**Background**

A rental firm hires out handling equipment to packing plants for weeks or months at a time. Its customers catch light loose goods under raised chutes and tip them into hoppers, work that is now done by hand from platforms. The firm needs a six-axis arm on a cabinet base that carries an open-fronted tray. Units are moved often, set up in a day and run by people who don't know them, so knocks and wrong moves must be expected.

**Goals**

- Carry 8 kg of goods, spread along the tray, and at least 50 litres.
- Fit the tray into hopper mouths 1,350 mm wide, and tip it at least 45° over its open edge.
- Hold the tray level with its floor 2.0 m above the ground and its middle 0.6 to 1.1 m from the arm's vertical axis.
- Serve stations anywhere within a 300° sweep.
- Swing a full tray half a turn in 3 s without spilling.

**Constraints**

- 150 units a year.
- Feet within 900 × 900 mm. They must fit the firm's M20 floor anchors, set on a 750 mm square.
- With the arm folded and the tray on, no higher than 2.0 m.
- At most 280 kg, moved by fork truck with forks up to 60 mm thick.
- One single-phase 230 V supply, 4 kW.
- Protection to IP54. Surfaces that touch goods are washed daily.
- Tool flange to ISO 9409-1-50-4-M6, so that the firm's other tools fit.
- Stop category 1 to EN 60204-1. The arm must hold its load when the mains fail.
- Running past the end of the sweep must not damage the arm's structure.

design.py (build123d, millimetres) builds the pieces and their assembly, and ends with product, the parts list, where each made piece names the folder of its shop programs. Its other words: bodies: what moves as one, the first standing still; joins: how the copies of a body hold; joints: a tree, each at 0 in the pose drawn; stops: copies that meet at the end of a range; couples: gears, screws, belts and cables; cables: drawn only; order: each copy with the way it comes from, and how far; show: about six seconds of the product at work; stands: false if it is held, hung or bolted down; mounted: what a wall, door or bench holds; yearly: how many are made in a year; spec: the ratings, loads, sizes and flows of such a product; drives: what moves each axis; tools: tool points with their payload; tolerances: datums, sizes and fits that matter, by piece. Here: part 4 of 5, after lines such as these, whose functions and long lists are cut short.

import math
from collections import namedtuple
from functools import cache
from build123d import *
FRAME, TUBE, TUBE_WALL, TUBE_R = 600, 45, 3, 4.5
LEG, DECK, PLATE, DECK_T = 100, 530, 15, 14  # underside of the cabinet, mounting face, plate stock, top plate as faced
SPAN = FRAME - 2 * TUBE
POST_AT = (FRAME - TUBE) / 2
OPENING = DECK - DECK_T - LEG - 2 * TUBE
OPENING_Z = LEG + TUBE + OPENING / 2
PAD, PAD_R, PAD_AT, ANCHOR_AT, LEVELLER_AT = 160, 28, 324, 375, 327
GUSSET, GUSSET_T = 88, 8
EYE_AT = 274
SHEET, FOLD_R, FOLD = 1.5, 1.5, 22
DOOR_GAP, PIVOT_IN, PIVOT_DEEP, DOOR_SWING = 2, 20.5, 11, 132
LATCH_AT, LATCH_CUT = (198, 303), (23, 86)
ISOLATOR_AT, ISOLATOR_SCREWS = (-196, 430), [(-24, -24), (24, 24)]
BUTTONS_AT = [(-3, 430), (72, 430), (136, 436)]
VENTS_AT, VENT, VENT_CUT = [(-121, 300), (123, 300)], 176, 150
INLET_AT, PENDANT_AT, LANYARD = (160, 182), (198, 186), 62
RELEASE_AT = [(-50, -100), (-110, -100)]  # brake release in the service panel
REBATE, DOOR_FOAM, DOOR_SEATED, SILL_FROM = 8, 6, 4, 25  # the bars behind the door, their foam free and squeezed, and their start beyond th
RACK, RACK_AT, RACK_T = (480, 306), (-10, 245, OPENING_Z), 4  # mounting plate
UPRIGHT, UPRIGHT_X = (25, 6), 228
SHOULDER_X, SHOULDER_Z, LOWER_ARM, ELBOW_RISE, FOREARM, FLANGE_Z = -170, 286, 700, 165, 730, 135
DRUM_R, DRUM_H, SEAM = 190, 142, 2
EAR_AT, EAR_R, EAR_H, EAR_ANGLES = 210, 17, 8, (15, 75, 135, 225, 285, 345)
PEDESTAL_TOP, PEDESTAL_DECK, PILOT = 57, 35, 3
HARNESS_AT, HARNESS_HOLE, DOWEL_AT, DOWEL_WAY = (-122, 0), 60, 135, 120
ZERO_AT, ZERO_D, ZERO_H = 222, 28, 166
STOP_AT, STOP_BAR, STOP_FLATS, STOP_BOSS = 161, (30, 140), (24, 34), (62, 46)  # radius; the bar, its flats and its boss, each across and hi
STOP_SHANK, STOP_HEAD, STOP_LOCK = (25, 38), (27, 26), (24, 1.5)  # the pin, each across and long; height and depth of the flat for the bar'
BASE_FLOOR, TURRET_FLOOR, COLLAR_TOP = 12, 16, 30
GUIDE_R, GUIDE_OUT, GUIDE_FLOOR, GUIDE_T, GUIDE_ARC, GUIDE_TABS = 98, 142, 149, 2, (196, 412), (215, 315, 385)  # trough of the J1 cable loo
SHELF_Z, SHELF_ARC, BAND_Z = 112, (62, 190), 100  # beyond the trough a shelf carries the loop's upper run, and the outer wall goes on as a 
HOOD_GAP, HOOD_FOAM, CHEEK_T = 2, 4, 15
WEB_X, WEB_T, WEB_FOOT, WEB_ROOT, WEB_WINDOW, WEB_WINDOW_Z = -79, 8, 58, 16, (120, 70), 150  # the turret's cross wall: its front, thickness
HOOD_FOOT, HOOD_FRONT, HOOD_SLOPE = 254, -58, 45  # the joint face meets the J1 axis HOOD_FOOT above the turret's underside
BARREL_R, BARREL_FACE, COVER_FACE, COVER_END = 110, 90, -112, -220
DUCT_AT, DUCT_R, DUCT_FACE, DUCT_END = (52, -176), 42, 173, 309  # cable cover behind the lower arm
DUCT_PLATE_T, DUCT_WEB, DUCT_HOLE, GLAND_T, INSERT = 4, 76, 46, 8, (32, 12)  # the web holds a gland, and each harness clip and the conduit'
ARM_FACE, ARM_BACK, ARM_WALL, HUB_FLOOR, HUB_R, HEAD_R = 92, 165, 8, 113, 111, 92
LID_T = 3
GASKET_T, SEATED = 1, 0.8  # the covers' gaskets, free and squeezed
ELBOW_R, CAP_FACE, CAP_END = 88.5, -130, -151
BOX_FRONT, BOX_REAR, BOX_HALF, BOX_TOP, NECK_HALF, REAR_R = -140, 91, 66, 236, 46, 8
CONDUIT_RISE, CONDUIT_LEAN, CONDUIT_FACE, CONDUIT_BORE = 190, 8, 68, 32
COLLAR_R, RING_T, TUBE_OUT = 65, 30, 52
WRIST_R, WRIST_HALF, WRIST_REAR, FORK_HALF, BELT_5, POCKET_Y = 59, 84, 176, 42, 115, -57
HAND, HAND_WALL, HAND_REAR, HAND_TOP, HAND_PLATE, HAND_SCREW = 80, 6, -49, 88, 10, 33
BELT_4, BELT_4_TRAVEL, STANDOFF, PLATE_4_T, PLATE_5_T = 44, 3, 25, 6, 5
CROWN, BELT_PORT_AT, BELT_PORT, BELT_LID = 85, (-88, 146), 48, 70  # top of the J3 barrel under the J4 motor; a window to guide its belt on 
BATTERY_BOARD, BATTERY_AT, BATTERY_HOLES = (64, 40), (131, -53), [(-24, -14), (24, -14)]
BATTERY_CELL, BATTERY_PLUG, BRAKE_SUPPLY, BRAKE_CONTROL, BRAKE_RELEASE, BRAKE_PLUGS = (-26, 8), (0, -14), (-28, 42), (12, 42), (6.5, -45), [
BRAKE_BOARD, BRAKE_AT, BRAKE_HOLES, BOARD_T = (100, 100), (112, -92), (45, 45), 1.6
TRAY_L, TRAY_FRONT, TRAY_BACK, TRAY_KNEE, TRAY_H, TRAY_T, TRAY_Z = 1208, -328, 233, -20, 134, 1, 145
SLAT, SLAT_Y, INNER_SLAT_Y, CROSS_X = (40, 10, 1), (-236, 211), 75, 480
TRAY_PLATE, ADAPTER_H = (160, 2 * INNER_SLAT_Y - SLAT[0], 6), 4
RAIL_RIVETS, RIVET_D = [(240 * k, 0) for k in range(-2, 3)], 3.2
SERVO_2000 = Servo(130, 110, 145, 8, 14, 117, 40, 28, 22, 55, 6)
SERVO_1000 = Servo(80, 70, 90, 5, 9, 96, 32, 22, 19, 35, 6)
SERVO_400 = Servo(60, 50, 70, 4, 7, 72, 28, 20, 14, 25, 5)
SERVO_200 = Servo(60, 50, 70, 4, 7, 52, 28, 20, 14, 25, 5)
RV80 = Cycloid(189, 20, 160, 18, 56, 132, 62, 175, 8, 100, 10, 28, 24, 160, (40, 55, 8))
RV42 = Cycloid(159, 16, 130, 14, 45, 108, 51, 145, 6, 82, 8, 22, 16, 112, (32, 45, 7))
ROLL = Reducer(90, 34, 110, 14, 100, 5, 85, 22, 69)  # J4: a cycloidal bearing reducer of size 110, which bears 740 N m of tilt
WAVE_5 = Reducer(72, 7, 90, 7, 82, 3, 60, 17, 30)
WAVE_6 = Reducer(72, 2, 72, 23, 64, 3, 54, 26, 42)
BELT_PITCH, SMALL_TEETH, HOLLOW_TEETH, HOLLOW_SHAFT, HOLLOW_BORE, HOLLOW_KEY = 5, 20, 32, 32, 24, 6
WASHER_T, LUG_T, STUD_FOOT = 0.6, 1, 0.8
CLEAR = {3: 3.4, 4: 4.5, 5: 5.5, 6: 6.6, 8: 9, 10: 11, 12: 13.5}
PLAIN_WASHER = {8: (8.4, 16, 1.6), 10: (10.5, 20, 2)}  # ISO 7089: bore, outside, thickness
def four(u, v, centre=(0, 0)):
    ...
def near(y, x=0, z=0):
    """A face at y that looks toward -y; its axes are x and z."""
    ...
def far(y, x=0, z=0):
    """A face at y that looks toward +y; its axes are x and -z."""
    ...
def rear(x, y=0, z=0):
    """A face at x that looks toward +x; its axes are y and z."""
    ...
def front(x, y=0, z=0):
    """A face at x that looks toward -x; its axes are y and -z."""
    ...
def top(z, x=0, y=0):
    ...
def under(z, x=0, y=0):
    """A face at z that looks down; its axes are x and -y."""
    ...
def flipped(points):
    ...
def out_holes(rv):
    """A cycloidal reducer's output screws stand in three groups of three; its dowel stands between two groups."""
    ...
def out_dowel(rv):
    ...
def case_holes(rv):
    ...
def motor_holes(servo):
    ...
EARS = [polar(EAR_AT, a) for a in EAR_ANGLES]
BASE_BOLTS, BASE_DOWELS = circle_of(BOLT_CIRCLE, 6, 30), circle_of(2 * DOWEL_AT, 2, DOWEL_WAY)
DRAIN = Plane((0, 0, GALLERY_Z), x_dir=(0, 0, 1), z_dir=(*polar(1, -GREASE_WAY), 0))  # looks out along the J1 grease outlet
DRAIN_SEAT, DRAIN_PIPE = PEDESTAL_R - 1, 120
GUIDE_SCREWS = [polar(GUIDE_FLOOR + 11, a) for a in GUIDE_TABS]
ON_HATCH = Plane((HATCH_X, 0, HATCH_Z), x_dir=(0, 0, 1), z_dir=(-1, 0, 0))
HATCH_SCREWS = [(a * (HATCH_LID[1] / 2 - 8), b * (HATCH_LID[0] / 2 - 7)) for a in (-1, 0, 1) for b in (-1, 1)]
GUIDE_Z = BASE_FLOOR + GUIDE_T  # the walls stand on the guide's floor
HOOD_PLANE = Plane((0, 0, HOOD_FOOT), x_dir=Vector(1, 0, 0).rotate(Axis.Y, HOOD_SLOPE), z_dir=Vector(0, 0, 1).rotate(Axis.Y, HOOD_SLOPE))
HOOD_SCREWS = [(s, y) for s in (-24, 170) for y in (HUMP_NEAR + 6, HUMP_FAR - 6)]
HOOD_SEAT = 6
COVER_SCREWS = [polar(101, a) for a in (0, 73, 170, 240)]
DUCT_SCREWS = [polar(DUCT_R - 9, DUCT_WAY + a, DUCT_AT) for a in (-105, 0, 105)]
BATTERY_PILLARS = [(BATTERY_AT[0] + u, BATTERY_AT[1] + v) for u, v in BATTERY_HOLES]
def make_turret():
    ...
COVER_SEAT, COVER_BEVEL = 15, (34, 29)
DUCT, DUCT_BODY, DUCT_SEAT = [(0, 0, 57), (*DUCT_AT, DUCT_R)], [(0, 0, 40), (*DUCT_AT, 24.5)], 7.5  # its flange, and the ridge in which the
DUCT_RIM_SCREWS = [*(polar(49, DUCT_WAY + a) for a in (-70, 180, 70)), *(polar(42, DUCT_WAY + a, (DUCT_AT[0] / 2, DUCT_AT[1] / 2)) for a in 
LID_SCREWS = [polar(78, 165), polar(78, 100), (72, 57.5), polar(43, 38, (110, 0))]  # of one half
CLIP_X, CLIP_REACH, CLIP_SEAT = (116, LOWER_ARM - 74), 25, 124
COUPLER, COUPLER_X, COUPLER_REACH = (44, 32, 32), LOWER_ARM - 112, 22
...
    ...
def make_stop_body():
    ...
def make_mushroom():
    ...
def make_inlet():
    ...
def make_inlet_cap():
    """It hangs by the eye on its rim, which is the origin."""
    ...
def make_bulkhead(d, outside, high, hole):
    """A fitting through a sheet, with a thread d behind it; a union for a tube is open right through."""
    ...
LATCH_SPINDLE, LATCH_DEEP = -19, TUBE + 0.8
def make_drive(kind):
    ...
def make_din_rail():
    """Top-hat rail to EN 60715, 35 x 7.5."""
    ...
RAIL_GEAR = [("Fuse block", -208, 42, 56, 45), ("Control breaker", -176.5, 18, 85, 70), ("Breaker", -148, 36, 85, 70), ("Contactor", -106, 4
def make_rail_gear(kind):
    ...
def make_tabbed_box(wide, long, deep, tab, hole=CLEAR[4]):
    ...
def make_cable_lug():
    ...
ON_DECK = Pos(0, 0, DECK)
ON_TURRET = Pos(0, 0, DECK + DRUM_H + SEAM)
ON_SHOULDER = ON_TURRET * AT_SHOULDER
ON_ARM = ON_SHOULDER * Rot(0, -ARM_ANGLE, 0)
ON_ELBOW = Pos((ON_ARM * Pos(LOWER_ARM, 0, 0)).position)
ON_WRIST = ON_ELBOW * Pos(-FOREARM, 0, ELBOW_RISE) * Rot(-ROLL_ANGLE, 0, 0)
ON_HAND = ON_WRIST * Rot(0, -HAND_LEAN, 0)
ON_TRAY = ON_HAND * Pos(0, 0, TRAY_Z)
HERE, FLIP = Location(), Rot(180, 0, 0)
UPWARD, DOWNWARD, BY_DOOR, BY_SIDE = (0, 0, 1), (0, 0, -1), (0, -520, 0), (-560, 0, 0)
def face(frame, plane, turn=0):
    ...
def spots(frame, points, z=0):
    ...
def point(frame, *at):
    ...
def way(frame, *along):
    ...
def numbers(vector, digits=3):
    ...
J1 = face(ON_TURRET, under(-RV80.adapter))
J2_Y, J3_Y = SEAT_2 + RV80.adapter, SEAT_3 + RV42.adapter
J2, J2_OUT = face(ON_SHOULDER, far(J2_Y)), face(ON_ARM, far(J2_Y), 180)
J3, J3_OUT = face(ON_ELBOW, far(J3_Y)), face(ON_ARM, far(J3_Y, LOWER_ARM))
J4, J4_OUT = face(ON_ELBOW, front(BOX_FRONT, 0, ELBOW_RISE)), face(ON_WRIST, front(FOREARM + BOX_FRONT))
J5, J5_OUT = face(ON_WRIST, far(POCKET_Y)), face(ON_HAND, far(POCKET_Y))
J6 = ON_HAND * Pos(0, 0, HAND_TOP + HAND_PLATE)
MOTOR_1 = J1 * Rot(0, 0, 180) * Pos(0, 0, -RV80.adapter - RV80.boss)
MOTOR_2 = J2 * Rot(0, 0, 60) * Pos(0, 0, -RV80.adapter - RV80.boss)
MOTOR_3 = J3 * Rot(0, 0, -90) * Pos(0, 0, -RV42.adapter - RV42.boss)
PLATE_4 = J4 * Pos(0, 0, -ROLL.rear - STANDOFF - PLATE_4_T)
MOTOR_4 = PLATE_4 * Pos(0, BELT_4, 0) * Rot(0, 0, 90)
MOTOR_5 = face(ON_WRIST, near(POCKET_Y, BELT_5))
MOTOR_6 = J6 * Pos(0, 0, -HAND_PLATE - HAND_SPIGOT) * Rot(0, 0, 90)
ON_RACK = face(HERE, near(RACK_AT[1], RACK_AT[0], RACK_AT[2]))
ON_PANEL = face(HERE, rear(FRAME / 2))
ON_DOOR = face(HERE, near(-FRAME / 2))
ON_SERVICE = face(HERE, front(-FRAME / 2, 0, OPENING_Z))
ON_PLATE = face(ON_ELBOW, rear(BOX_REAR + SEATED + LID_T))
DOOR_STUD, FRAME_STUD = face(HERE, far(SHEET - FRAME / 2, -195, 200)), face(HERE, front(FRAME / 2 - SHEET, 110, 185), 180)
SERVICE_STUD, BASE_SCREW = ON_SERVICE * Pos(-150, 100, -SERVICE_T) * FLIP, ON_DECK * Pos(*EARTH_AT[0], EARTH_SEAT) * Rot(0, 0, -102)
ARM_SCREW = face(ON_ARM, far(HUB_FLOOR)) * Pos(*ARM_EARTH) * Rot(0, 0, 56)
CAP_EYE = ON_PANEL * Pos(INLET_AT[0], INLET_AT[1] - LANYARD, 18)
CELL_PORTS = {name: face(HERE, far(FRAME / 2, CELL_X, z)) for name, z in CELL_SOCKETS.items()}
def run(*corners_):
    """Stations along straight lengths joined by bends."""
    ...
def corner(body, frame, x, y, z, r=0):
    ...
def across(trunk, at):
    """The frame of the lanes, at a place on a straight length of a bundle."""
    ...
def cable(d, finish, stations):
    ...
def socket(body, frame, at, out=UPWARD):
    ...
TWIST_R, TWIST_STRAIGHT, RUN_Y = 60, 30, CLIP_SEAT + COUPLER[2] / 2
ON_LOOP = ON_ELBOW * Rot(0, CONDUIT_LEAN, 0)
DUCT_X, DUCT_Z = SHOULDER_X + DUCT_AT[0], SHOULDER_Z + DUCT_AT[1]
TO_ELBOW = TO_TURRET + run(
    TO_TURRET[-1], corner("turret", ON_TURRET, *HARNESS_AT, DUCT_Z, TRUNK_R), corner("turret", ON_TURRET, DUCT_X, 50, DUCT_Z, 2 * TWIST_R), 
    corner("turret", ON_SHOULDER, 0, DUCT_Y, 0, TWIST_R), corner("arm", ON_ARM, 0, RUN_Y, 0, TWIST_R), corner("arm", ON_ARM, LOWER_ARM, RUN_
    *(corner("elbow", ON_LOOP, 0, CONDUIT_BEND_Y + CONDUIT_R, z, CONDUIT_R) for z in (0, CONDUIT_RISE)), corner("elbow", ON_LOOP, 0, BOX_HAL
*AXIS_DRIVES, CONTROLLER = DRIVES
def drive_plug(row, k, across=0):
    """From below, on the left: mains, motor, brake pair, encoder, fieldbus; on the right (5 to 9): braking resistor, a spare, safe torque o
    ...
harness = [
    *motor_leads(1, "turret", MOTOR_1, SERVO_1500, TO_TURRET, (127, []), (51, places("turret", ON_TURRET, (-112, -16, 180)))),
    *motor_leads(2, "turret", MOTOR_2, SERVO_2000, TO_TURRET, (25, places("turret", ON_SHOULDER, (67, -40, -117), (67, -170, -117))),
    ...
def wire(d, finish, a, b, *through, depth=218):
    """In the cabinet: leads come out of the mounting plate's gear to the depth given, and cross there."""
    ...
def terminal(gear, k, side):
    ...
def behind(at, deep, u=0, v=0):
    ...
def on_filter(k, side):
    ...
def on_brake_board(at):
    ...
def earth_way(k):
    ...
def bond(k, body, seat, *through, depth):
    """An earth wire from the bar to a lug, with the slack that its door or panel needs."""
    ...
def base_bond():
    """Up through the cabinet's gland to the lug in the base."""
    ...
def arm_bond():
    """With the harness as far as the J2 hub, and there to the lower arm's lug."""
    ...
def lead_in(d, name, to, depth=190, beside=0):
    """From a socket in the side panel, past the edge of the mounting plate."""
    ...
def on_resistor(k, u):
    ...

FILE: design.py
def on_release(k, u=0):
    return (*socket("frame", ON_SERVICE, (RELEASE_AT[k][0] + u, RELEASE_AT[k][1], -52), DOWNWARD), 25)


BLOCK, CONTROL, BREAKER, K1, K2, RELAY, SUPPLY, FUSES = range(8)
PENDANT = behind(PENDANT_AT, 13)
EARTH, SIGNAL = "#9fc42b rubber", "grey rubber"
wiring = [wire(4.3, finish, a, b, depth=depth) for k, finish in ((-1, "brown rubber"), (1, "blue rubber")) for a, b, depth in (
    (behind(INLET_AT, 20, 5 * k), behind(ISOLATOR_AT, 62, 10 * k, -14), 0), (behind(ISOLATOR_AT, 62, 10 * k, 14), terminal(BREAKER, k, 1), 215 + 3 * k), (terminal(BREAKER, k, -1), on_filter(k, -1), 150 + 3 * k),
    (on_filter(k, 1), terminal(K1, k, 1), 140 + 3 * k), (terminal(K1, k, -1), terminal(K2, k, 1), 110), (terminal(K2, k, -1), terminal(BLOCK, k, -1), 125 + 3 * k))]
wiring += [
    wire(4.3, EARTH, behind(INLET_AT, 20, 0, -6), earth_way(5), (200, 60, 170), depth=170),
    wire(4.3, EARTH, earth_way(0), terminal(BLOCK, 0, -1), depth=80),
    base_bond(),
    arm_bond(),
    bond(4, "frame", FRAME_STUD, (190, 30, 160), depth=200),
    bond(3, "door", DOOR_STUD, (-100, -100, 170), (-90, -190, 270), depth=260),
    bond(1, "frame", SERVICE_STUD, (-190, -40, 190), (-200, -180, 300), depth=240),
    wire(7, "black rubber", on_filter(0, 1), terminal(CONTROL, 0, 1), depth=150),
    wire(4.5, "black rubber", terminal(CONTROL, 0, -1), terminal(SUPPLY, 0, 1), depth=130),
    *(wire(7 if k < 3 else 5, "black rubber", (*socket("frame", ON_RACK, (RAIL_GEAR[BLOCK][1] + 12 * (k % 3 - 1), DIN_AT[1] + 14 * (k // 3) - 7, RAIL_GEAR[BLOCK][4])),), drive_plug(row, 0), depth=226) for k, row in enumerate(AXIS_DRIVES)),
    *(wire(3.5, SIGNAL, on_brake_board(at), drive_plug(row, 2), depth=210) for at, row in zip(BRAKE_PLUGS, AXIS_DRIVES)),
    *(wire(4.5, "#1f8a45 rubber", drive_plug(a, 4, 4), drive_plug(b, 4, -4), depth=208) for a, b in zip(DRIVES, DRIVES[1:])),
    # braking energy
    *(wire(6, "white rubber", drive_plug(row, 5), on_resistor(k, -70), depth=310 - 20 * k) for k, row in enumerate(AXIS_DRIVES[:3])),
    wire(4, "white rubber", terminal(RELAY, 0, 1), on_resistor(2, 72), depth=280),
    *(wire(4, "white rubber", on_resistor(k, 60), on_resistor(k - 1, 72)) for k in (2, 1)),
    # 24 V
    wire(4.5, SIGNAL, terminal(SUPPLY, -1, -1), terminal(FUSES, 0, -1), depth=128),
    wire(4, SIGNAL, terminal(FUSES, 1, 1), drive_plug(CONTROLLER, 0), depth=180),
    wire(4, SIGNAL, terminal(FUSES, -1, 1), terminal(RELAY, 0, -1), depth=128),
    wire(4.5, "#27365e rubber", terminal(FUSES, 1, 1), drive_plug(AXIS_DRIVES[-1], 8, 4), depth=196),
    *(wire(4.5, "#27365e rubber", drive_plug(a, 8, 4), drive_plug(b, 8, -4), depth=214) for a, b in zip(AXIS_DRIVES, AXIS_DRIVES[1:])),
    *(wire(4, SIGNAL, terminal(FUSES, k, -1), behind(at, 52, 0, -56), (200, at[0], 200), depth=160) for k, at in zip((-1, 1), VENTS_AT)),
    # stop circuit
    wire(4, SIGNAL, terminal(RELAY, 1, 1), behind(BUTTONS_AT[2], 52), (170, 20, 300), depth=215),
    lead_in(5, "Guard socket", terminal(RELAY, -1, 1), 222, -3),  # outside stop and fence
    lead_in(4, "Guard socket", terminal(RELAY, -1, -1), 234, 3),  # reset button outside the fence, and its lamp
    wire(5, SIGNAL, terminal(RELAY, 1, 1), (*PENDANT, 55), (232, 60, 230), depth=200),
    wire(4, SIGNAL, terminal(RELAY, 0, 1), drive_plug(CONTROLLER, 5), depth=190),
    *(wire(4, SIGNAL, terminal(RELAY, k, -1), terminal(gear, 0, 1), depth=130) for k, gear in ((-1, K1), (0, K2))),
    *(wire(3, SIGNAL, a, b, depth=120) for a, b in ((terminal(RELAY, -1, -1), terminal(K2, 0, -1)), (terminal(K2, 0, -1), terminal(K1, 0, -1)))),
    wire(3.5, "yellow rubber", terminal(RELAY, 0, 1), drive_plug(AXIS_DRIVES[0], 7, -4), depth=218),
    *(wire(3.5, "yellow rubber", drive_plug(a, 7, 4), drive_plug(b, 7, -4), depth=206) for a, b in zip(AXIS_DRIVES, AXIS_DRIVES[1:])),
    # brakes
    wire(4.5, SIGNAL, terminal(RELAY, 1, -1), on_brake_board(BRAKE_SUPPLY), depth=135),
    wire(5, SIGNAL, drive_plug(CONTROLLER, 1), on_brake_board(BRAKE_CONTROL), depth=170),
    wire(4, SIGNAL, terminal(FUSES, 0, 1), on_release(1, -4), (-130, -130, 330), depth=250),
    wire(3, SIGNAL, on_release(1, 4), on_release(0, -4)),
    wire(5, SIGNAL, on_brake_board(BRAKE_RELEASE), on_release(0, 4), (-130, -70, 300), depth=255),
    # green button, lamp, pendant and cell
    wire(4, SIGNAL, drive_plug(CONTROLLER, 9), behind(BUTTONS_AT[0], 52), depth=200),
    wire(4, SIGNAL, drive_plug(CONTROLLER, 2), behind(BUTTONS_AT[1], 45), depth=180),
    wire(5, SIGNAL, drive_plug(CONTROLLER, 6), (*PENDANT, 60), (228, 90, 260), depth=170),
    lead_in(5, "Cell socket", drive_plug(CONTROLLER, 8)),
    lead_in(5, "Network socket", drive_plug(CONTROLLER, 7)),
]
# Rails
#   230 V 25 A: inlet > isolator > breaker C25 > filter > contactors K1 and K2 in series > fuse block, all in 4 mm2;
#     then 16 A and 3 x 1.5 to each of the three large drives, 6 A and 3 x 0.75 to each wrist drive.
#   325 V DC: each drive keeps its own bus, behind its own fuse. Those of J1 to J3 each brake into a resistor on the floor, and the wrist drives into their built-in ones.
#   24 V 10 A, ahead of the contactors: filter > control breaker C6 > power supply > control fuses: 2 A controller and pendant (1.4 A), 1 A fans (0.25 A each), 2 A brake release,
#     4 A logic of the six drives, with their encoders and fieldbus (0.4 A each, the blue chain),
#     5 A safety relay (0.2 A) and through its contacts both coils and the brake board (2.9 A). Each brake has its own resettable fuse on the board.
#   3.6 V: a lithium cell on the battery board > J1 encoder > a spare pair of each encoder cable, looped at the drives.
#   Earth: inlet > bar on the mounting plate > a wire each to frame, door, service panel, base and lower arm, and through the fuse block to the drives.
#     The motors' earth cores bond turret, elbow, forearm and hand.
# Motors: one orange cable (three phases, earth and the brake pair) and one green encoder cable each, from its own drive
#   J1 1500 W, 18 A peak, large drive 1, 9 mm (4 x 1.5)     J2 2000 W, 23 A peak, large drive 2, 9 mm (4 x 1.5)     J3 1000 W, 15 A peak, elbow drive, 7 mm (4 x 1)
#   J4 400 W, 8 A peak, wrist drive 1, 5 mm (4 x 0.5)       J5, J6 200 W, 4.5 A peak, wrist drives 2 and 3, 4.5 mm (4 x 0.34)
# Brakes: controller outputs 1 to 6 > relays on the brake board > the brake pins of each drive's motor plug; without 24 V they hold. A 33 V suppressor lets each coil drop fast.
#   With the drives off, the release key, held against its spring, lifts the one brake that the selector names; a diode behind each relay keeps it from feeding the others.
# Stop, category 1 of EN 60204-1, in two channels: the safety relay tells the controller at once, which ramps all axes down on their path; 0.8 s later it drops the brake rail and the drives' safe torque off (yellow).
#   The fence (guard socket) does that, and in teach mode the pendant's enabling switch in its place; the drives stay on the mains.
#   Mushroom, pendant's stop, the cell's outside stop (guard socket) and the resistors' cut-outs also drop K1 and K2, each on its own contact; their mirror contacts go to the relay's feedback input.
#   Reset for automatic running comes only from a button outside the fence, in sight of the whole cell, on the guard socket: 2 x 2 poles stop, 2 x 2 fence, 2 reset, 2 its lamp.
#   In teach mode, at 250 mm/s, it comes from the pendant. The green button only has the controller clear a fault: it resets no stop and starts no move.
# The pendant, with mode key, plugs into the switch panel; the cell's cycle start and handshake lines and the network into the side panel. Controller output 7 lights the fault lamp.
# The drives hang on the controller's fieldbus. A signal cable and an air tube run to the elbow's rear plate.
lanyard = cable(1.5, "black rubber", run(corner("frame", ON_PANEL, INLET_AT[0], INLET_AT[1] - 17, 18), corner("frame", CAP_EYE, 0, 0, 0)))
cables = [*harness, *wiring, lanyard]


# ---------------------------------------------------------------- the copies, in the order of assembly
fitted, joins, couples = {}, [], []


def fit(piece, body, *places):
    """Notes copies of a piece on a body, and gives their names."""
    row = fitted.setdefault(piece, [])
    row += [(body, place) for place in places]
    return [f"{piece}-{k + 1}" for k in range(len(row) - len(places), len(row))]


def put(names, source=None, travel=0):
    source = way(source) if isinstance(source, Location) else source
    return {"put": names, "from": numbers(source, 6), "travel": travel} if travel else {"put": names}


def put_by(names, *moves):
    return {"put": names, "path": [numbers(m) for m in moves]}


def group(name, steps, source, travel):
    return [{"group": name, "steps": steps}, put(["@" + name], source, travel)]


def screw(kind, d, length, body, frame, points, z=0, *way_in):
    """way_in: how far along its axis, and the moves before that, if it sits deep."""
    travel, *moves = way_in or [length + 3]
    names = fit(f"{kind} screw M{d}x{length}", body, *spots(frame, points, z))
    return put_by(names, way(frame) * travel, *moves) if moves else put(names, frame, travel)


def join(how, these, those):
    joins.extend([a, b, how] for a in these for b in those)
    return these


def servo(size, body, rotor, frame):
    return [*fit(f"{size} stator", body, frame), *fit(f"{size} rotor", rotor, frame), *fit(f"{size} brake", body, frame), *fit(f"{size} encoder", body, frame)]


def pedestal():
    """Welded by MAG, with unbroken seams round floor, rim and panels; then powder coated as one, with threads and studs masked."""
    turns = [Rot(0, 0, a) for a in (0, 90, 180, 270)]
    pads = fit("Foot pad", "frame", *(t * Pos(PAD_AT, PAD_AT, 0) for t in turns))
    posts = fit("Post", "frame", *(face(t, Plane((POST_AT, POST_AT, PLATE + POST_L / 2), x_dir=(0, 0, 1), z_dir=(-1, 0, 0))) for t in turns))
    steps = [put(pads), put(posts, UPWARD, 50)]
    gussets = []
    for pad, post, t in zip(pads, posts, turns):
        pair = fit("Gusset", "frame", face(t, near(POST_AT + GUSSET_T / 2, FRAME / 2, PLATE)), face(t, rear(POST_AT - GUSSET_T / 2, FRAME / 2, PLATE)))
        gussets += join("weld", pair, [pad, post])
        join("weld", [post], [pad])
    rails = []
    for z in (LEG + TUBE / 2, DECK - DECK_T - TUBE / 2):
        ring = fit("Rail", "frame", *(face(t, near(POST_AT, 0, z)) for t in turns[:2]))
        ring += fit("Door rail", "frame", Pos(0, -POST_AT, z)) + fit("Rail", "frame", face(turns[3], near(POST_AT, 0, z)))
        for k, rail in enumerate(ring):
            join("weld", [rail], [posts[k], posts[(k + 1) % 4]])
        rails.append(ring)
    floor = join("weld", fit("Floor", "frame", Pos(0, 0, FLOOR_Z)), rails[0])
    studs = join("weld", fit("Weld stud", "frame", *spots(HERE, RESISTOR_STUDS, FLOOR_Z + FLOOR_T)), floor)
    uprights = fit("Upright", "frame", *spots(ON_RACK, [(a * UPRIGHT_X, 0) for a in (-1, 1)], -RACK_T - UPRIGHT[1]))
    join("weld", uprights, [rails[0][0], rails[1][0]])
    deep = -FOLD - DOOR_SEATED - REBATE / 2
    jamb = join("weld", fit("Door jamb", "frame", ON_DOOR * Pos((SPAN - REBATE) / 2, OPENING_Z, deep) * Rot(0, 0, 90)), [posts[3]])
    sills = fit("Door sill", "frame", *spots(ON_DOOR, [(sum(SILL_X) / 2, OPENING_Z + a * (OPENING - REBATE) / 2) for a in (-1, 1)], deep))
    for sill, ring in zip(sills, rails):
        join("weld", [sill], [ring[2]])
    stop = join("weld", fit("Door stop", "frame", ON_DOOR * Pos((SPAN - DOOR_STOP[0]) / 2, OPENING_Z, -FOLD - DOOR_SEATED)), [posts[3], *jamb])
    rim = join("weld", fit("Service rim", "frame", ON_SERVICE * Pos(0, 0, -RIM_DEEP - RIM_T)), [rails[0][1], rails[1][1], posts[1], posts[2]])
    deck = join("weld", fit("Top plate", "frame", Pos(0, 0, DECK - DECK_T)), rails[1])
    steps += [put(gussets, UPWARD, 100), *(put([rail], UPWARD, 450) for rail in rails[0]), put(floor, UPWARD, 450), put(studs, UPWARD, 450), *(put([rail], UPWARD, 60) for rail in rails[1]),
              put(uprights, UPWARD, 420), put(jamb, ON_DOOR, 50), put(sills, ON_DOOR, 50), put(stop, ON_DOOR, 40), put(rim, ON_SERVICE, 40), put(deck, UPWARD, 30)]
    for k, name in ((0, "Side panel"), (3, "Switch panel")):
        panel = fit(name, "frame", face(turns[k], near(FRAME / 2, 0, OPENING_Z)))
        steps.append(put(join("weld", panel, [rails[0][k], rails[1][k], posts[k], posts[(k + 1) % 4]]), way(turns[k], 0, 1, 0), 40))
    return steps + earth_stud("frame", FRAME_STUD, panel, 640)


def earth_lug(body, seat, travel=30):
    return [put(fit("Earth lug", body, seat), seat, travel), put(fit("Toothed washer", body, seat * Pos(0, 0, LUG_T)), seat, travel)]


def earth_stud(body, seat, sheet, travel=30):
    return [put(join("weld", fit("Weld stud", body, seat), sheet), seat, travel), *earth_lug(body, seat * Pos(0, 0, STUD_FOOT), travel),
            put(fit("Nut M5", body, seat * Pos(0, 0, STUD_FOOT + LUG_T + WASHER_T)), seat, travel)]


def rack():
    steps = [put(fit("Mounting plate", "frame", ON_RACK * Pos(0, 0, -RACK_T)))]
    pillars = four(*BRAKE_HOLES, BRAKE_AT)
    steps.append(put(join("press", fit("Clinch pillar", "frame", *spots(ON_RACK, pillars, -RACK_T)), ["Mounting plate-1"]), (0, 1, 0), 15))
    rail = fit("Top hat rail", "frame", ON_RACK * Pos(*DIN_AT))
    steps += [put(rail, ON_RACK, 20), screw("Button", 4, 6, "frame", ON_RACK, DIN_SCREWS, 1)]
    for name, u, wide, high, deep in RAIL_GEAR[::-1]:
        steps.append(put(join("snap", fit(name, "frame", ON_RACK * Pos(u, DIN_AT[1], 0)), rail), ON_RACK, 20))
    steps.append(put([copy for name, u, wide, deep in DRIVES for copy in fit(name, "frame", ON_RACK * Pos(u, DRIVE_V, 0))], ON_RACK, 150))
    steps.append(put(fit("Mains filter", "frame", ON_RACK * Pos(*FILTER_AT)), ON_RACK, 200))
    steps.append(put(fit("Earth bar", "frame", ON_RACK * Pos(*BAR_AT) * Rot(0, 0, 90)), ON_RACK, 200))
    steps.append(screw("Button", 4, 6, "frame", ON_RACK, DRIVE_SCREWS + FILTER_SCREWS + BAR_SCREWS, 2))
    steps += [put(fit("Brake board", "frame", ON_RACK * Pos(*BRAKE_AT, 10 - RACK_T)), ON_RACK, 200), screw("Button", 3, 8, "frame", ON_RACK, pillars, 10 - RACK_T + BOARD_T)]
    return steps


def bulkhead(name, nut, body, frame, sheet, extra=(), *moves, back=75):
    """A fitting through a sheet, with its nut behind."""
    parts = [copy for piece in (name, *extra) for copy in fit(piece, body, frame)]
    return [put(parts, frame, 60), put_by(fit(nut, body, frame * Pos(0, 0, -sheet) * FLIP), way(frame, *DOWNWARD) * back, *moves)]


def cabinet():
    floor = Pos(0, 0, FLOOR_Z + FLOOR_T)
    steps = [put_by(fit("Braking resistor", "frame", *(floor * Pos(*at) * Rot(0, 0, 90) for at in RESISTORS_AT)), (0, 0, 55), (0, -320, 0))]
    steps += [put_by(fit(name, "frame", *spots(floor, RESISTOR_STUDS, z)), (0, 0, 60), BY_DOOR) for name, z in (("Toothed washer", 2), ("Nut M5", 2 + WASHER_T))]
    steps += bulkhead("Air port", "Lock nut M12", "frame", Pos(*AIR_INLET_AT, FLOOR_Z) * FLIP, FLOOR_T, (), BY_DOOR)
    for name, port in CELL_PORTS.items():
        steps += bulkhead(name, "Lock nut M16", "frame", port, SHEET, (), (-80, 0, 0), (0, -600, 0), back=25)
    steps += [*group("mounting plate", rack(), ON_RACK, 600), screw("Button", 5, 10, "frame", ON_RACK, RACK_SCREWS)]
    for at in VENTS_AT:
        grille = join("snap", fit("Filter grille", "frame", ON_PANEL * Pos(*at)), ["Switch panel-1"])
        steps.append(put(grille + fit("Fan", "frame", ON_PANEL * Pos(*at)), ON_PANEL, 70))
    switch = ON_PANEL * Pos(*ISOLATOR_AT)
    steps += [put_by(fit("Isolator", "frame", switch) + fit("Isolator rotor", "knob", switch), (-80, 0, 0), BY_DOOR), put(fit("Isolator plate", "frame", switch) + fit("Isolator knob", "knob", switch), switch, 30), screw("Button", 4, 20, "frame", switch, ISOLATOR_SCREWS, 10)]
    for at, (name, *extra) in zip(BUTTONS_AT, (("Start button", "Start button cap"), ("Fault lamp",), ("Stop button", "Stop mushroom"))):
        steps += bulkhead(name, "Ring nut M22", "frame", ON_PANEL * Pos(*at), SHEET, extra, BY_DOOR)
    steps += bulkhead("Mains inlet", "Lock nut M20", "frame", ON_PANEL * Pos(*INLET_AT), SHEET, (), BY_DOOR)
    steps.append(put(fit("Inlet cap", "frame", Pos(CAP_EYE.position)), ON_PANEL, 30))
    steps += bulkhead("Pendant socket", "Lock nut M16", "frame", ON_PANEL * Pos(*PENDANT_AT), SHEET, (), BY_DOOR)
    steps.append(put_by(join("press", fit("Cabinet gland", "frame", Pos(*HARNESS_AT, DECK - DECK_T)), ["Top plate-1"]), (0, 0, -70), BY_DOOR))
    # The eye bolts that lift the bare cabinet are out by now, and plugs close their holes: they can't carry the finished machine
    return steps + [put(fit("Plug M8", "frame", *spots(HERE, four(EYE_AT, EYE_AT), DECK)), UPWARD, 20)]


def door():
    latch = ON_DOOR * Pos(*LATCH_AT)
    spindle = latch * Pos(0, LATCH_SPINDLE, 0)
    outside = face(HERE, far(-FRAME / 2, 0, OPENING_Z), 180)
    leaf = fit("Door", "door", outside)
    pivots = [Pos(-PIVOT_X, PIVOT_DEEP - FRAME / 2, z) * over for z, over in ((LEG + TUBE, HERE), (LEG + TUBE + OPENING, FLIP))]
    steps = [put_by(join("crimp", fit("Rivet nut", "frame", pivot), [f"Door rail-{k + 1}"]), way(pivot) * 40, BY_DOOR) for k, pivot in enumerate(pivots)]
    rebate = ON_DOOR * Pos(0, OPENING_Z, -FOLD - DOOR_SEATED)
    foam = fit("Door seal", "frame", rebate * Pos(0, 0, DOOR_FOAM) * FLIP, rebate)
    for k, strip in enumerate(foam):
        join("glue", [strip], [f"Door sill-{k + 1}", "Door jamb-1"])
    steps.append(put(foam, ON_DOOR, 40))
    steps += group("door", [put(leaf), *earth_stud("door", DOOR_STUD, leaf), put(join("glue", fit("Hinge seal", "door", outside), leaf), outside, 30),
                            put(join("snap", fit("Latch case", "door", latch), leaf) + fit("Latch spindle", "latch", spindle), latch, 60)], latch, 80)
    for pivot in pivots:
        steps += [put_by(fit("Hinge bush", "frame", pivot), way(pivot) * 40, (0, 90, 0), BY_SIDE), screw("Button", 6, 16, "frame", pivot, [(0, 0)], BUSH_H + 2, 40, (0, 90, 0), BY_SIDE)]
    steps += [put_by(fit("Latch cam", "latch", spindle * Pos(0, 0, -LATCH_DEEP - 3)), (0, 10, 0), (-100, 0, 0), (0, 60, 0), BY_SIDE), screw("Button", 4, 8, "latch", spindle * FLIP, [(0, 0)], LATCH_DEEP + 3, 60, BY_SIDE)]
    panel = fit("Service panel", "frame", ON_SERVICE * Pos(0, 0, -SERVICE_T))
    steps.append(put(fit("Service gasket", "frame", ON_SERVICE * Pos(0, 0, -RIM_DEEP)), ON_SERVICE, 30))
    lid = [put(panel), *earth_stud("frame", SERVICE_STUD, panel)]
    for name, at in zip(("Release selector", "Release key"), RELEASE_AT):
        lid += bulkhead(name, "Ring nut M22", "frame", ON_SERVICE * Pos(*at), SERVICE_T)
    return steps + [*group("service panel", lid, ON_SERVICE, 70), screw("Button", 5, 10, "frame", ON_SERVICE, PANEL_SCREWS)]


def cycloid_drive(joint, size, rv, motor, case, out, frame, out_frame, motor_frame, motor_moves, screws):
    """Adapter and reducer go in from the output side, the motor from the other; an end screw draws the input gear onto its key."""
    kind, s = {RV80: "Large", RV42: "Elbow"}[rv], {RV80: SERVO_2000, RV42: SERVO_1000}[rv]
    rotor, turned_frame = joint + " rotor", motor_frame * Pos(0, 0, rv.adapter + rv.boss)
    adapter = fit(kind + " adapter", case, turned_frame)
    seal = join("press", fit(kind + " lip seal", case, turned_frame * Pos(0, 0, -rv.rear - 1.5 - rv.seal[2])), adapter)
    steps = group(joint + " adapter", [put(adapter), put(seal, frame, 40)], frame, 130)
    unit = [*fit(size + " case", case, frame), *fit(size + " output", out, out_frame), *fit(size + " input gear", rotor, turned_frame)]
    # The pilot centres the link and the pin only clocks it, so its lands look along the bolt circle
    dowel = join("press", fit("Diamond pin", out, out_frame * Pos(*out_dowel(rv)[0], rv.face - 10) * Rot(0, 0, 90)), [unit[1]])  # m6 in H7, tapped in: a transition fit
    rings = [{"put": fit(size + " spigot ring", case, frame * Pos(0, 0, -7.75)), "in_place": "opened"}, put(fit(size + " face ring", out, out_frame * Pos(0, 0, rv.face - 0.8)), frame, 10)]
    steps += group(joint + " reducer", [put(unit), put(dowel, frame, 15), *rings], frame, 130)
    parts = servo(motor, case, rotor, motor_frame)
    steps += [screw("Cap", rv.screw, screws[0], case, frame, case_holes(rv), rv.thick), put_by(parts, *motor_moves),
              screw("Cap", s.screw, screws[1], case, motor_frame * FLIP, motor_holes(s), s.flange, 330), screw("Cap", 6, screws[2], rotor, frame, [(0, 0)], input_end(rv))]
    port = motor_frame * FLIP * Pos(*grease_port(s))
    steps += group(joint + " grease pipe", [put(fit("Grease pipe", case, port)), put(fit("Grease nipple", case, port * Pos(0, 0, GREASE_PIPE)), port, 12)], port, 330)
    couples.append({"follows": rotor, "drive": joint, "ratio": -RATIO[joint], "between": [unit[2], unit[1]], "unit": True})
    return steps


def output_screws(hub, length, frame, seat):
    """Hardened washers spread their load on the aluminium arm. A plug in the hub's rim closes the grease outlet."""
    x, r, rv, turn = hub
    d, outlet = rv.out_screw, face(ON_ARM, hub_outlet(x, r, turn))
    return [put(fit(f"Washer M{d}", "arm", *spots(frame, out_holes(rv), seat)), frame, 70), screw("Cap", d, length, "arm", frame, out_holes(rv), seat + PLAIN_WASHER[d][2]),
            put(fit("Grease plug", "arm", outlet * Pos(0, 0, -0.5)), outlet, 10)]


RATIO = {"J1": 129, "J2": 129, "J3": 126, "J4": 67, "J5": 100, "J6": 100}

def base_and_turret():
    turret, below = fit("Turret", "turret", ON_TURRET), ON_TURRET * FLIP
    steps = [put(turret), put(join("press", fit("Stop pin", "turret", ON_TURRET * Pos(0, -STOP_AT, 0)), turret), below, 45), put_by(join("press", fit("Turret gland", "turret", ON_TURRET * Pos(*HARNESS_AT, COLLAR_TOP)), turret), (0, 0, WEB_WINDOW_Z - COLLAR_TOP), (-HARNESS_AT[0], 0, 0), (0, 0, 320))]
    steps += cycloid_drive("J1", "RV80", RV80, "1500 W", "turret", "frame", J1, J1, MOTOR_1, [(0, 0, 58), (32, 0, 0), (0, 0, 320)], (65, 30, 55))
    steps.append(put(join("press", fit("V-ring", "turret", ON_TURRET), turret), below, 100))
    base, floor = fit("Base", "frame", ON_DECK), ON_DECK * Pos(0, 0, BASE_FLOOR)
    pedestal_seat, drain = face(ON_DECK, under(PEDESTAL_DECK)), face(ON_DECK, DRAIN)
    trough = fit("Guide floor", "frame", floor)
    walls = join("weld", [*fit("Guide wall", "frame", ON_DECK * Pos(0, 0, GUIDE_Z)), *fit("Outer guide wall", "frame", ON_DECK * Pos(0, 0, GUIDE_Z))], trough)
    guide = [put(trough), put(walls, UPWARD, 20), put(join("weld", fit("Guide shelf", "frame", ON_DECK * Pos(0, 0, SHELF_Z)), walls), UPWARD, 40)]  # stitched on the sides away from the cables
    lock = face(ON_DECK, far(STOP_AT + BAR_R - STOP_LOCK[1], 0, STOP_LOCK[0]))
    ready = [put(base), *earth_lug("frame", BASE_SCREW, 150), screw("Button", 5, 10, "frame", BASE_SCREW, [(0, 0)], LUG_T + WASHER_T, 150),
             put(fit("Stop bar", "frame", ON_DECK * Pos(0, STOP_AT, 0)), UPWARD, 150), screw("Set", 8, 16, "frame", lock, [(0, 0)], 16),
             *group("cable guide", guide, UPWARD, 150), screw("Button", 5, 10, "frame", floor, GUIDE_SCREWS, GUIDE_T, 150),
             put(join("press", fit("Drain grommet", "frame", drain * Pos(0, 0, DRUM_R - 1) * FLIP), base), drain, 15),
             put(fit("Drain pipe", "frame", drain * Pos(0, 0, DRAIN_SEAT)), drain, 130), put(fit("Grease plug", "frame", drain * Pos(0, 0, DRAIN_SEAT + DRAIN_PIPE)), drain, 10)]
    steps += [*group("base", ready, DOWNWARD, 150), screw("Cap", 10, 35, "frame", pedestal_seat, out_holes(RV80))]
    dowels = [copy for name, at in zip(("Dowel 8x20", "Diamond pin"), BASE_DOWELS) for copy in join("press", fit(name, "frame", ON_DECK * Pos(*at, -10) * Rot(0, 0, DOWEL_WAY - 90)), ["Top plate-1"])]
    steps = [put(dowels, UPWARD, 15), *group("base and turret", steps, UPWARD, 60), screw("Cap", 12, 35, "frame", ON_DECK * FLIP, BASE_BOLTS, DECK_T, 90, BY_DOOR),
             *(screw("Button", 8, 20, "frame", ON_DECK, [at], EAR_H, 60, (*at, 0)) for at in EARS)]
    post = ON_DECK * Pos(ZERO_AT, 0, 0)
    head = face(post, ZERO_SIDES["head"][0])
    steps += group("zero post", [put(fit("Zero post", "frame", post)), put(fit("Zero block", "frame", head * Pos(0, -ZERO_OFFSET, 0)), head, 10), screw("Button", 4, 12, "frame", head, [(0, 0)], ZERO_BLOCK[2])], (1, 0, 0), 100)
    steps.append(screw("Cap", 8, 30, "frame", post * FLIP, [(0, 0)], DECK_T, 90, BY_DOOR))
    floor = ON_TURRET * Pos(0, 0, TURRET_FLOOR)
    steps += [put(fit("Hex pillar", "turret", *spots(floor, BATTERY_PILLARS)), UPWARD, 200), put(fit("Battery board", "turret", floor * Pos(*BATTERY_AT, STANDOFF)), UPWARD, 200), screw("Button", 4, 8, "turret", floor, BATTERY_PILLARS, STANDOFF + BOARD_T)]
    steps += cycloid_drive("J2", "RV80", RV80, "2000 W", "turret", "arm", J2, J2_OUT, MOTOR_2, [(0, -180, 0)], (65, 30, 55))
    return steps + [put(fit("Lower arm", "arm", ON_ARM), J2, 40), *output_screws(HUBS[0], 35, J2_OUT, HUB_FLOOR - J2_Y)]


def pulley(body, shaft, z, kind="Motor pulley"):
    """A pulley on a keyed shaft that ends at z, locked by a set screw."""
    seat = shaft * Pos(0, 0, z) * FLIP
    lock = face(seat, front(-SERVO_200.shaft / 2 - 6, 0, PULLEY_SCREW))
    return [put(fit(kind, body, seat), shaft, 25), put(fit("Set screw M3x6", body, lock), lock, 10)]


def elbow():
    steps = [put(fit("Elbow", "elbow", ON_ELBOW))]
    steps += cycloid_drive("J3", "RV42", RV42, "1000 W", "elbow", "arm", J3, J3_OUT, MOTOR_3, [(0, -200, 0)], (50, 20, 50))
    wheel, back = J4 * Pos(0, 0, PULLEY_4) * FLIP, J4 * FLIP
    unit = [*fit("J4 reducer case", "elbow", J4), *fit("J4 reducer output", "forearm", J4_OUT), *fit("J4 reducer input", "J4 input", J4)]
    locks = [face(wheel, plane.offset(HOLLOW_SHAFT / 2 + 6 - HOLLOW_HUB)) for plane, cuts in HOLLOW_SIDES.values()]
    reducer = [put(unit), put(fit("Hollow pulley", "J4 input", wheel), back, 25), *(put(fit("Set screw M3x6", "J4 input", lock), lock, 8) for lock in locks),
               put(fit("Hex pillar", "elbow", *spots(back, flipped(STANDOFFS), ROLL.rear)), back, 10)]
    steps += [*group("J4 reducer", reducer, J4, 80), screw("Cap", 5, 25, "elbow", J4, CASE_4_SCREWS, ROLL.thick - CASE_4_SINK)]
    motor = [put(fit("J4 motor plate", "elbow", PLATE_4)), put(servo("400 W", "elbow", "J4 rotor", MOTOR_4), back, 35),
             screw("Cap", 4, 12, "elbow", MOTOR_4 * FLIP, motor_holes(SERVO_400), SERVO_400.flange), *pulley("J4 rotor", MOTOR_4, 26)]
    # Each belt is hung on its motor's pulley on the bench, slides onto the other pulley as the motor goes in, and is tensioned in the plate's slots. That of J4 is guided and tried through its window.
    motor.append(put_by(fit("J4 belt", "elbow", J4 * Pos(0, 0, PULLEY_4 - 10) * Rot(0, 0, 90)), way(J4, 0, BELT_4, 0), way(J4) * 30))
    steps += [*group("J4 motor", motor, back, 230), screw("Cap", 4, 12, "elbow", PLATE_4 * FLIP, flipped(STANDOFFS))]
    ring = fit("Output ring", "forearm", J4_OUT)
    steps += [put(ring, J4, 30), screw("Cap", 6, 20, "forearm", J4_OUT, OUTPUT_4_SCREWS, RING_T + RING_SPIGOT - RING_SINK),
              put(fit("Cable tube", "forearm", J4_OUT * Pos(0, 0, RING_T + RING_SPIGOT)), J4, 105), screw("Button", 3, 8, "forearm", J4_OUT, TUBE_SCREWS, RING_T + RING_SPIGOT + TUBE_FLANGE)]
    couples.append({"follows": "J4 input", "drive": "J4", "ratio": -RATIO["J4"], "between": [unit[2], unit[1]], "unit": True})
    couples.append({"follows": "J4 rotor", "drive": "J4 input", "between": ["Motor pulley-1", "Hollow pulley-1"], "belt": "J4 belt-1"})
    steps = [*group("elbow", steps, (0, -1, 0), 60), *output_screws(HUBS[1], 30, J3_OUT, HUB_FLOOR - J3_Y)]
    tube = fit("Forearm", "forearm", ON_WRIST)
    joint = face(ON_WRIST, rear(WRIST_REAR))
    pilot = fit("Pilot ring", "forearm", joint)
    grip = [put(pilot), put(join("press", fit("Forearm gland", "forearm", joint * Pos(0, 0, 5.5) * FLIP), pilot), joint, 10)]
    dowel = join("press", fit("Dowel 6x16", "forearm", *spots(joint, WRIST_DOWEL, -7.5)), tube)
    return steps + [put(tube, J4, 30), screw("Cap", 5, 25, "forearm", J4_OUT, COLLAR_SCREWS, RING_T + FOREARM_FLANGE), *group("pilot ring", grip, J4, 15), put(dowel, J4, 15)]


def wrist():
    inward, outward = face(ON_HAND, far(HAND / 2)), J5 * FLIP
    body, housing = fit("Wrist body", "forearm", ON_WRIST), fit("Hand housing", "hand", ON_HAND)
    unit = [*fit("J5 circular spline", "forearm", J5), *fit("J5 flexspline", "hand", J5_OUT), *fit("J5 wave generator", "J5 input", J5)]
    # The dowel is pressed into the housing through the reducer's bore, against an anvil in the empty bearing seat; the reducer then slides onto it
    dowel = join("press", fit("Dowel 8x14", "hand", *spots(J5_OUT, OUTPUT_5_DOWEL, WAVE_5.face - 6.5)), housing)
    steps = [put(body), put(housing, way(ON_WRIST, -1, 0, 0), 120), put(dowel, outward, 60), *group("J5 reducer", [put(unit), *pulley("J5 input", outward, 25.5, "Plain pulley")], outward, 60),
             screw("Cap", 3, 16, "forearm", outward, CASE_5_SCREWS, WAVE_5.thick), put(fit("Cap screw M5x12", "hand", *spots(J5_OUT, OUTPUT_5_SCREWS, WAVE_5.face + HAND_WALL)), J5, 140)]
    stub_ = fit("Wrist stub", "hand", inward)
    seat = inward * Pos(0, 0, STUB_SEAT)
    rings = fit("Bearing outer ring", "forearm", seat) + join("press", fit("Bearing inner ring", "hand", seat), stub_)
    gland = join("press", fit("Stub gland", "hand", inward * Pos(0, 0, CIRCLIP_Z - 1) * FLIP), stub_)
    circlip = join("snap", fit("Circlip", "hand", inward * Pos(0, 0, CIRCLIP_Z)), stub_)
    steps += [*group("J5 stub", [put(stub_), put(rings, J5, 20), put(circlip, J5, 10), put(gland, J5, 15)], J5, 60), screw("Cap", 3, 10, "hand", inward, STUB_SCREWS, STUB_SEAT, 30)]
    motor = [put(fit("J5 motor plate", "forearm", MOTOR_5)), put(servo("200 W", "forearm", "J5 rotor", MOTOR_5), J5, 35),
             screw("Cap", 4, 12, "forearm", MOTOR_5 * FLIP, motor_holes(SERVO_200), SERVO_200.flange), *pulley("J5 rotor", MOTOR_5, 25.5)]
    motor.append({"put": fit("J5 belt", "forearm", face(ON_WRIST, near(POCKET_Y - 15))), "in_place": "opened"})  # its loop is spread over the flange while its other end is free
    steps += [*group("J5 motor", motor, outward, 150), screw("Cap", 4, 12, "forearm", face(ON_WRIST, near(POCKET_Y)), PLATE_5_SCREWS, PLATE_5_T)]
    couples.append({"follows": "J5 input", "drive": "J5", "ratio": -RATIO["J5"], "between": [unit[2], unit[1]], "unit": True})
    couples.append({"follows": "J5 rotor", "drive": "J5 input", "between": ["Motor pulley-2", "Plain pulley-1"], "belt": "J5 belt-1"})
    unit = [*fit("J6 circular spline", "hand", J6), *fit("J6 flexspline", "tool", J6), *fit("J6 wave generator", "J6 rotor", J6 * Rot(0, 0, 90))]
    drive = [put(fit("Hand adapter", "hand", ON_HAND * Pos(0, 0, HAND_TOP))), put(servo("200 W", "hand", "J6 rotor", MOTOR_6), J6 * FLIP, 35),
             screw("Cap", 4, 16, "hand", MOTOR_6 * FLIP, motor_holes(SERVO_200), SERVO_200.flange), put(unit, J6, 30),
             screw("Cap", 3, 25, "hand", J6, CASE_6_SCREWS, WAVE_6.thick - 4), screw("Cap", 4, 12, "J6 rotor", J6, [(0, 0)], SERVO_200.reach - HAND_PLATE - HAND_SPIGOT + 3)]
    couples.append({"follows": "J6 rotor", "drive": "J6", "ratio": -RATIO["J6"], "between": [unit[2], unit[1]], "unit": True})
    flange_ = J6 * Pos(0, 0, WAVE_6.face)
    steps += [*group("J6 drive", drive, J6, 125), screw("Cap", 4, 16, "hand", J6, HAND_SCREWS, -4.5),
              put(fit("Tool flange", "tool", flange_), J6, 15), screw("Cap", 4, 12, "tool", flange_, FLANGE_SCREWS, FLANGE_T - 4.5)]
    seats = face(ON_WRIST, rear(WRIST_REAR + WRIST_FLANGE))  # in the flutes, where a torque wrench with a hexagon bit swings in from the side
    return [*group("wrist", steps, J4, 30), *(screw("Cap", 6, 30, "forearm", seats, [at], 0, 35, way(seats, *at, 0)) for at in WRIST_SCREWS)]


def sealed(gasket_, body, seat):
    """A gasket on a machined face."""
    return put(fit(gasket_, body, seat), seat, 20)


def covers():
    """The harness is in two lengths, plugged together in the lower arm's head. The arm's covers are halves and close round it;
    the plugs are fed through the conduit and through the cable cover's plate as these go on."""
    lift = Pos(0, 0, SEATED)
    cap = face(ON_HAND, under(HAND_REAR))
    steps = [sealed("Hand gasket", "hand", cap), put(fit("Hand cap", "hand", cap * lift), cap, 30), screw("Button", 4, 10, "hand", cap * lift, HAND_SCREWS, LID_T, 60)]
    for side in (near(-WRIST_HALF), far(WRIST_HALF)):
        lid = face(ON_WRIST, side)
        steps += [sealed("Wrist gasket", "forearm", lid), put(fit("Wrist cover", "forearm", lid * lift), lid, 20), screw("Button", 4, 10, "forearm", lid * lift, WRIST_LID_SCREWS, LID_T)]
    port, hatch = face(ON_WRIST, top(PORT_Z, PORT_X)), face(ON_DECK, ON_HATCH)
    steps += [put(fit("Wrist lid", "forearm", port), port, 20), screw("Cap", 4, 10, "forearm", port, PORT_SCREWS, LID_T)]
    steps += [sealed("Base gasket", "frame", hatch), put(fit("Base cover", "frame", hatch * lift), hatch, 20), screw("Button", 5, 12, "frame", hatch * lift, HATCH_SCREWS, LID_T)]
    lid = fit("Elbow plate", "elbow", ON_PLATE * Pos(0, 0, -LID_T))
    plate = [put(lid), put(join("snap", fit("Blanking plug", "elbow", ON_PLATE * Pos(*SPARE_AT)), lid), ON_PLATE, 10)]
    for name, nut, at in (("Signal socket", "Lock nut M16", SOCKET_AT), ("Air port", "Lock nut M12", AIR_AT), ("Breather", "Lock nut M12", VALVE_AT)):
        plate += bulkhead(name, nut, "elbow", ON_PLATE * Pos(*at), LID_T)
    back = face(ON_ELBOW, rear(BOX_REAR))
    steps += [sealed("Elbow plate gasket", "elbow", back), *group("elbow plate", plate, back, 30), screw("Button", 4, 10, "elbow", ON_PLATE, REAR_SCREWS), put(fit("Plug M8", "elbow", *spots(back, PLUG_AT, -5)), back, 20)]
    cap = face(ON_ELBOW, near(CAP_FACE))
    steps += [sealed("Elbow cap gasket", "elbow", cap), put(fit("Elbow cap", "elbow", cap * lift), cap, 30), screw("Cap", 5, 16, "elbow", cap * lift, CAP_SCREWS, CAP_SEAT)]
    port = face(ON_ELBOW, far(CONDUIT_FACE, *BELT_PORT_AT))
    steps += [sealed("Belt lid gasket", "elbow", port), put(fit("Belt lid", "elbow", port * lift), port, 20), screw("Button", 4, 10, "elbow", port * lift, BELT_LID_SCREWS, LID_T)]
    back = face(ON_ARM, far(ARM_BACK + SEATED))
    steps += [*earth_lug("arm", ARM_SCREW, 70), screw("Button", 5, 10, "arm", ARM_SCREW, [(0, 0)], LUG_T + WASHER_T, 70)]
    seat = face(ON_ARM, far(CLIP_SEAT))
    for k, (x, v) in enumerate(CLIP_SCREWS):
        clip = fit("Harness clip", "arm", seat * Pos(x, v, 0) * Rot(0, 0, 180 * k))
        insert = join("press", fit("Clip insert", "arm", across(TO_ELBOW, point(ON_ARM, x, RUN_Y, 0))), clip)
        steps += group(f"J{k + 2} clip", [put(clip), put(insert, way(ON_ARM, 1, 0, 0), 15)], back, 60)
    steps += [put(fit("Harness connector", "arm", seat * Pos(COUPLER_X, 0, 0)), back, 60), screw("Cap", 5, 12, "arm", seat, CLIP_SCREWS + COUPLER_SCREWS, 2)]
    for hub in (back, back * Pos(LOWER_ARM, 0, 0) * Rot(0, 0, 180)):
        steps.append(sealed("Arm gasket", "arm", hub * Pos(0, 0, -SEATED)))
        halves = fit("Arm cover", "arm", hub, hub * Pos(0, 0, LID_T) * FLIP)
        steps += [put(halves, back, 20), screw("Button", 5, 12, "arm", hub, LID_SCREWS + flipped(LID_SCREWS), LID_T), put(join("snap", fit("Grommet", "arm", hub), halves), back, 15)]
    conduit = fit("Conduit", "elbow", ON_LOOP)
    insert = join("press", fit("Clip insert", "elbow", across(TO_ELBOW, point(ON_LOOP, 0, CONDUIT_FACE + 1, CONDUIT_RISE))), conduit)
    steps += [*group("conduit", [put(conduit), put(insert, way(ON_LOOP, 0, -1, 0), 15)], back, 30), screw("Cap", 4, 12, "elbow", face(ON_ELBOW, far(CONDUIT_FACE)), flipped(CONDUIT_SCREWS), 4, 250)]
    steps.append(put(join("press", fit("Duct gland", "turret", across(TO_ELBOW, point(ON_TURRET, DUCT_X, DUCT_WEB, DUCT_Z))), ["Turret-1"]), back, 110))
    plate_y = DUCT_FACE + SEATED + DUCT_PLATE_T
    steps += [put(fit(name, "turret", face(ON_SHOULDER, near(y))), back, 30) for name, y in (("Duct gasket", DUCT_FACE + GASKET_T), ("Cable cover plate", plate_y), ("Cable cover gasket", plate_y + GASKET_T))]
    duct = ON_SHOULDER * Pos(0, plate_y + SEATED - DUCT_FACE, 0)
    steps += [put(fit("Cable cover", "turret", duct), back, 30), *(screw("Cap", 5, length, "turret", face(duct, far(DUCT_FACE)), flipped(at), DUCT_SEAT) for length, at in ((25, DUCT_SCREWS), (12, DUCT_RIM_SCREWS)))]
    cap = face(ON_SHOULDER, near(COVER_FACE))
    steps += [put(fit("Shoulder gasket", "turret", cap), cap, 130), put(fit("Shoulder cover", "turret", ON_SHOULDER * Pos(0, -SEATED, 0)), cap, 130), screw("Cap", 6, 25, "turret", cap * lift, COVER_SCREWS, COVER_SEAT)]
    hood, rise = face(ON_TURRET, HOOD_PLANE), HOOD_PLANE.z_dir * SEATED
    foam = join("glue", fit("Hood foam", "turret", face(ON_TURRET, rear(HOOD_FRONT + (rise.X - HOOD_GAP - HOOD_FOAM) / 2, 0, rise.Z))), ["Turret-1"])
    return steps + [sealed("Hood gasket", "turret", hood), put(foam, hood, 40), put(fit("Hood", "turret", ON_TURRET * Pos(rise)), hood, 40), screw("Cap", 6, 16, "turret", hood * lift, HOOD_SCREWS, HOOD_SEAT, 140)]


def tray():
    """TIG welded and deburred, then pickled and passivated. Once the tray is screwed on, the four recesses over its screws are filled flush with food-grade silicone, which isn't drawn"""
    frame, along_y = ON_TRAY * Pos(0, 0, -SLAT[1] / 2), Rot(0, 0, 90)
    pan_ = fit("Tray pan", "tool", ON_TRAY)
    rails = join("weld", fit("Tray rail", "tool", *(frame * Pos(0, y, 0) for y in SLAT_Y)), pan_)
    cross = join("weld", fit("Tray cross piece", "tool", *(frame * Pos(a * CROSS_X, sum(SLAT_Y) / 2, 0) * along_y for a in (-1, 1))), pan_ + rails)
    inner = join("weld", fit("Tray inner rail", "tool", *(frame * Pos(0, a * INNER_SLAT_Y, 0) for a in (-1, 1))), pan_ + cross)
    plate = join("weld", fit("Tray plate", "tool", ON_TRAY * Pos(0, 0, -TRAY_PLATE[2])), pan_ + inner)
    ends = join("weld", fit("Right tray end", "tool", face(ON_TRAY, rear(PAN_X))) + fit("Left tray end", "tool", face(ON_TRAY, rear(-TRAY_L / 2))), pan_)
    steps = [put(pan_), put(ends, ON_TRAY, 150), *(put(names, ON_TRAY * FLIP, 20) for names in (rails, cross, inner, plate))]
    for rail, y in zip(rails, SLAT_Y):
        for end in (face(frame, rear(TRAY_RAIL_L / 2, y)), face(frame, front(-TRAY_RAIL_L / 2, y))):
            steps.append(put(join("weld", fit("Tray rail cap", "tool", end), [rail]), end, 10))
        seat = ON_TRAY * Pos(0, y, -SLAT[1]) * FLIP
        steps.append(put(join("crimp", fit("Blind rivet", "tool", *spots(seat, RAIL_RIVETS)), [rail]), seat, 10))
    flange_ = ON_HAND * Pos(0, 0, FLANGE_Z)
    pin = fit("Dowel 6x20", "tool", *spots(flange_, ISO_PIN, TRAY_Z - FLANGE_Z - 20.5))
    return [put(pin, J6, 15), put(fit("Tray adapter", "tool", flange_), J6, 30), *group("tray", steps, J6, 30), screw("Countersunk", 6, 20, "tool", ON_TRAY, ISO_HOLES)]


# Screws in the arm are set with thread locker, and its machined joints with flange sealant; neither is drawn
order = [*pedestal(), *base_and_turret(), *cabinet(), *elbow(), *wrist(), *covers(), *tray(), *door()]


def copies(piece, shape):
    return [place * shape for body, place in fitted[piece]]


if __name__ == "__main__":
    assembly = Compound(children=[
        *copies("Foot pad", make_foot_pad()),  # Foot pad
        *copies("Post", make_post()),  # Post
        *copies("Gusset", make_gusset()),  # Gusset
        *copies("Rail", make_rail()),  # Rail
        *copies("Door rail", make_door_rail()),  # Door rail
        *copies("Floor", make_floor()),  # Floor
        *copies("Weld stud", make_weld_stud()),  # Weld stud
        *copies("Upright", make_upright()),  # Upright
        *copies("Door stop", make_door_stop()),  # Door stop
        *copies("Door jamb", make_rebate_bar(OPENING)),  # Door jamb
        *copies("Door sill", make_rebate_bar(SILL_L)),  # Door sill
        *copies("Service rim", make_service_rim()),  # Service rim
        *copies("Top plate", make_top_plate()),  # Top plate
        *copies("Side panel", make_side_panel()),  # Side panel
        *copies("Switch panel", make_switch_panel()),  # Switch panel
        *copies("Earth lug", make_cable_lug()),  # Earth lug
        *copies("Toothed washer", make_toothed_washer()),  # Toothed washer
        *copies("Nut M5", make_nut(5, 8, 4.7)),  # Nut M5
        *copies("Braking resistor", make_tabbed_box(*RESISTOR, RESISTOR_TAB, CLEAR[6])),  # Braking resistor
        *copies("Air port", make_bulkhead(12, 18, 6, 6)),  # Air port
        *copies("Lock nut M12", make_nut(12, 15, 4)),  # Lock nut M12
        *copies("Mounting plate", make_mounting_plate()),  # Mounting plate
        *copies("Clinch pillar", make_clinch_pillar()),  # Clinch pillar
        *copies("Top hat rail", make_din_rail()),  # Top hat rail
        *copies("Button screw M4x6", make_button_screw(4, 6)),  # Button screw M4x6
        *copies("Power supply", make_rail_gear("Power supply")),  # Power supply
        *copies("Control fuses", make_rail_gear("Control fuses")),  # Control fuses
        *copies("Safety relay", make_rail_gear("Safety relay")),  # Safety relay
        *copies("Contactor", make_rail_gear("Contactor")),  # Contactor
        *copies("Breaker", make_rail_gear("Breaker")),  # Breaker
        *copies("Control breaker", make_rail_gear("Control breaker")),  # Control breaker
        *copies("Fuse block", make_rail_gear("Fuse block")),  # Fuse block
        *copies("Large drive", make_drive("Large drive")),  # Large drive
        *copies("Elbow drive", make_drive("Elbow drive")),  # Elbow drive
        *copies("Wrist drive", make_drive("Wrist drive")),  # Wrist drive
        *copies("Controller", make_drive("Controller")),  # Controller
        *copies("Mains filter", make_tabbed_box(42, 78, 40, FILTER_TAB)),  # Mains filter
        *copies("Earth bar", make_tabbed_box(12, 92, 12, BAR_TAB)),  # Earth bar
        *copies("Brake board", make_brake_board()),  # Brake board
        *copies("Button screw M5x10", make_button_screw(5, 10)),  # Button screw M5x10
        *copies("Filter grille", make_filter_grille()),  # Filter grille
        *copies("Fan", make_fan()),  # Fan
        *copies("Isolator", make_isolator()),  # Isolator
        *copies("Isolator rotor", make_isolator_rotor()),  # Isolator rotor
        *copies("Isolator plate", make_isolator_plate()),  # Isolator plate
        *copies("Isolator knob", make_isolator_knob()),  # Isolator knob
        *copies("Button screw M4x20", make_button_screw(4, 20)),  # Button screw M4x20
        *copies("Start button", make_button_body()),  # Start button
        *copies("Start button cap", make_button_cap()),  # Start button cap
        *copies("Ring nut M22", make_nut(22, 27, 6)),  # Ring nut M22
        *copies("Fault lamp", make_lamp()),  # Fault lamp
        *copies("Stop button", make_stop_body()),  # Stop button
        *copies("Stop mushroom", make_mushroom()),  # Stop mushroom
        *copies("Mains inlet", make_inlet()),  # Mains inlet
        *copies("Inlet cap", make_inlet_cap()),  # Inlet cap
        *copies("Pendant socket", make_bulkhead(16, 27, 13, 0)),  # Pendant socket
        *copies("Guard socket", make_bulkhead(16, 27, 13, 0)),  # Guard socket
        *copies("Cell socket", make_bulkhead(16, 27, 13, 0)),  # Cell socket
        *copies("Network socket", make_bulkhead(16, 27, 13, 0)),  # Network socket
        *copies("Lock nut M20", make_nut(20, 26, 5)),  # Lock nut M20

        *copies("Cabinet gland", make_harness_gland(HARNESS_HOLE, 1, [*LANES.values(), EARTH_LANE])),  # Cabinet gland
        *copies("Turret", make_turret()),  # Turret
        *copies("Turret gland", make_harness_gland(HARNESS_HOLE, -1, LANES.values())),  # Turret gland
        *copies("Duct gland", make_harness_gland(DUCT_HOLE, -1, ARM_LANES)),  # Duct gland
        *copies("Large adapter", make_large_adapter()),  # Large adapter
        *copies("Large lip seal", make_lip_seal(*RV80.seal)),  # Large lip seal
        *copies("Grease nipple", make_grease_nipple()),  # Grease nipple
        *copies("Grease pipe", make_grease_pipe()),  # Grease pipe
        *copies("Grease plug", make_grease_plug()),  # Grease plug
